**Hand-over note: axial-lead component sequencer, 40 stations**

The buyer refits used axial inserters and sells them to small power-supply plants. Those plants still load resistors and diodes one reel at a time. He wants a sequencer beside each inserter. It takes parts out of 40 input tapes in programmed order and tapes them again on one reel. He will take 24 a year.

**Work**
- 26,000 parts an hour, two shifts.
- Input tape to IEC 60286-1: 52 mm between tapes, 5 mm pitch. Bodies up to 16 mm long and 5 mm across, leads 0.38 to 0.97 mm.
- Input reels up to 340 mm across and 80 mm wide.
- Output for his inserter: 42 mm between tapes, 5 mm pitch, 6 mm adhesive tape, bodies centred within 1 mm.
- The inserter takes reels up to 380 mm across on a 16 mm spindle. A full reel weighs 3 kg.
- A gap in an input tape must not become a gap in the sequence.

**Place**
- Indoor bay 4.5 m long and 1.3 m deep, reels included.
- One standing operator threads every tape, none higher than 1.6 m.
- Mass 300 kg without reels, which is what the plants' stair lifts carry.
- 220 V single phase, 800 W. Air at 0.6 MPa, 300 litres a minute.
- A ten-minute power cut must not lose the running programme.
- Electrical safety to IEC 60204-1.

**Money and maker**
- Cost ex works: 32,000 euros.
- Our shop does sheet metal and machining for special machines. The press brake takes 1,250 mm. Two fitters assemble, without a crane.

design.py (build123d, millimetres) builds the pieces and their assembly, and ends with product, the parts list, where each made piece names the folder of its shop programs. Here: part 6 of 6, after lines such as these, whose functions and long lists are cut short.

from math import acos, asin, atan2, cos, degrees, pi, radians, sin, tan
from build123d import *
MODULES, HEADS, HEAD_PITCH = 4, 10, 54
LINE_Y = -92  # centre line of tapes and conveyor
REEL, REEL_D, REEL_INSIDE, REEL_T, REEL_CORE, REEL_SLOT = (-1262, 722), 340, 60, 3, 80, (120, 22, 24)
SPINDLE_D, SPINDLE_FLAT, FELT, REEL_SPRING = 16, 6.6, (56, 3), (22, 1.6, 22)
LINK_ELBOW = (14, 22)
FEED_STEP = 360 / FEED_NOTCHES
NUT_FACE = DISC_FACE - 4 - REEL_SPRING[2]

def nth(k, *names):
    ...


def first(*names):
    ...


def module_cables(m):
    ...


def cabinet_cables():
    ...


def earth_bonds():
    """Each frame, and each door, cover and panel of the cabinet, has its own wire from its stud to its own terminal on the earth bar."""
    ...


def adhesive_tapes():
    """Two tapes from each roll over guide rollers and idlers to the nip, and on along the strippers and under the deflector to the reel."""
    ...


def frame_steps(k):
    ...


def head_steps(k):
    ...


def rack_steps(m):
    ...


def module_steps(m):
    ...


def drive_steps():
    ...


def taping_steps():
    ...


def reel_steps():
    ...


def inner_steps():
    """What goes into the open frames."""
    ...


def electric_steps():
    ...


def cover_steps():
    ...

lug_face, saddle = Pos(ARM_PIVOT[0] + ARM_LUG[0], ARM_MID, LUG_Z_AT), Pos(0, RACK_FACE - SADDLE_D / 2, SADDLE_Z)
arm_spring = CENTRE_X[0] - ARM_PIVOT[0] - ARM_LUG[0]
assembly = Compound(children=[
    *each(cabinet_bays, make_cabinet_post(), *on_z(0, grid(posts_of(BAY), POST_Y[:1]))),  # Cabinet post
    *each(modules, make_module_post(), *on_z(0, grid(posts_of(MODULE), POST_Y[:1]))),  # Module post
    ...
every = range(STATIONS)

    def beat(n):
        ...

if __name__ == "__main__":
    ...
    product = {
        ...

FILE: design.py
        "springs": [
            {"copy": "Arm spring-1", "from": ["frame", list((lug_face * Pos(arm_spring)).position)], "to": ["pressure arm", list(lug_face.position)]},
            {"copy": "Reel spring-1", "from": ["reel spindle", list((spindle * Pos(0, 0, NUT_FACE)).position)], "to": ["reel spindle", list((spindle * Pos(0, 0, NUT_FACE + REEL_SPRING[2])).position)]},
        ],
        "drives": [
            # Servo and reducer could give 37 N m here; the drive's torque limit is set to what the motor belt bears. 26,000 parts an hour take 108 degrees a second and about 4 N m.
            # The taping wheel's limiter lets go at 12 N m (190 N in its belt) and comes in again only in phase; the drive stops on that jump of its torque.
            {"joint": "conveyor", "by": first("Servo stator", "Servo rotor"), "rated": 20, "peak": 30, "speed": 240, "brake": False},
            {"joint": "reel spindle", "by": first("Gearmotor", "Gearmotor shaft"), "rated": 8, "peak": 8, "speed": 65, "brake": False},
            *[{"joint": f"stroke {k + 1}", "by": nth(k, "Air cylinder", "Piston rod"), "rated": 235, "peak": 260, "speed": 250, "brake": False} for k in every],
        ],
        "tools": [{"on": "Reel core-1", "at": [REEL[0], LINE_Y, REEL[1]], "payload_kg": 3}],
        # 220 V, 4.5 A: cord, gland, main switch, breaker. From the breaker: the UPS (PC and monitor), the 24 V supply, and the contactor, which feeds
        #   the servo drive (2.8 A, 8.4 A peak; motor and encoder cables to the servo) and the reel relay (0.25 A, to the gearmotor). The main switch's auxiliary
        #   contact shuts the UPS down. Earth goes to the earth bar, and from there by one wire each to the frames, doors, covers, deck, console, side and inlet panel.
        # 24 V, 5 A: supply, terminal strip, then safety relay, fan, motion controller, the servo drive's logic, and through the bus cable the four station boards
        #   (0.8 A each, on two contacts of 3 A for each pole). The bus's signals come from the controller's 5 V port; each board filters them and sends them on anew.
        # Each station board drives its ten valves and reads its ten refire sensors. Buttons, key switch, station switches (a matrix of 4 x 10), the two part
        #   detectors, the home detector and the four tape watches go through the terminal strip to the controller, which commands servo drive and reel relay.
        #   The conveyor homes on a carrier's edge; the point at which each head fires is taught, so that the chain's stretch is taken out.
        # Stop button, guard switch and the door's catch open the safety relay, which drops the contactor and the dump valve; the PC and the encoder stay on.
        # Air, 0.6 MPa: filter regulator, dump valve, the four manifolds in a row, and two tubes from each valve to its cylinder.
        "cables": [*cabinet_cables(), *earth_bonds(), *[run for m in range(MODULES) for run in module_cables(m)], *adhesive_tapes()],
        "order": [
            *[step for k in range(MODULES + 2) for step in frame_steps(k)], *inner_steps(), *[step for m in range(MODULES) for step in module_steps(m)], *drive_steps(), *taping_steps(),
            *[step for k in every for step in head_steps(k)], *[step for m in range(MODULES) for step in rack_steps(m)], *reel_steps(), *electric_steps(), *cover_steps(),
        ],
        "show": [{"move": {"lift lever": 180, "guard": 60}, "seconds": 0.7}, {"move": {"lift lever": 0, "guard": 0}, "seconds": 0.7}, *[beat(n) for n in range(1, 9)]],
        "spec": {"size": [3900, 1050, None], "grams": 300000, "volts": 220, "watts": 800, "mates": [["Manifold-1", "G1/8"]],
                 "work": [{"drive": "stroke 1", "by": "fluid", "out": "index 1", "travel": FEED_STEP / 2, "newtons": 1500, "rated": 260}],
                 "flows": [{"of": "air", "bar": 6, "in": list((mouths[0] * Pos(0, 0, 14)).position), "out": list((mouths[1] * Pos(0, LINK_ELBOW[1] - 2, LINK_ELBOW[0])).position), "bore": 5}]},
    }
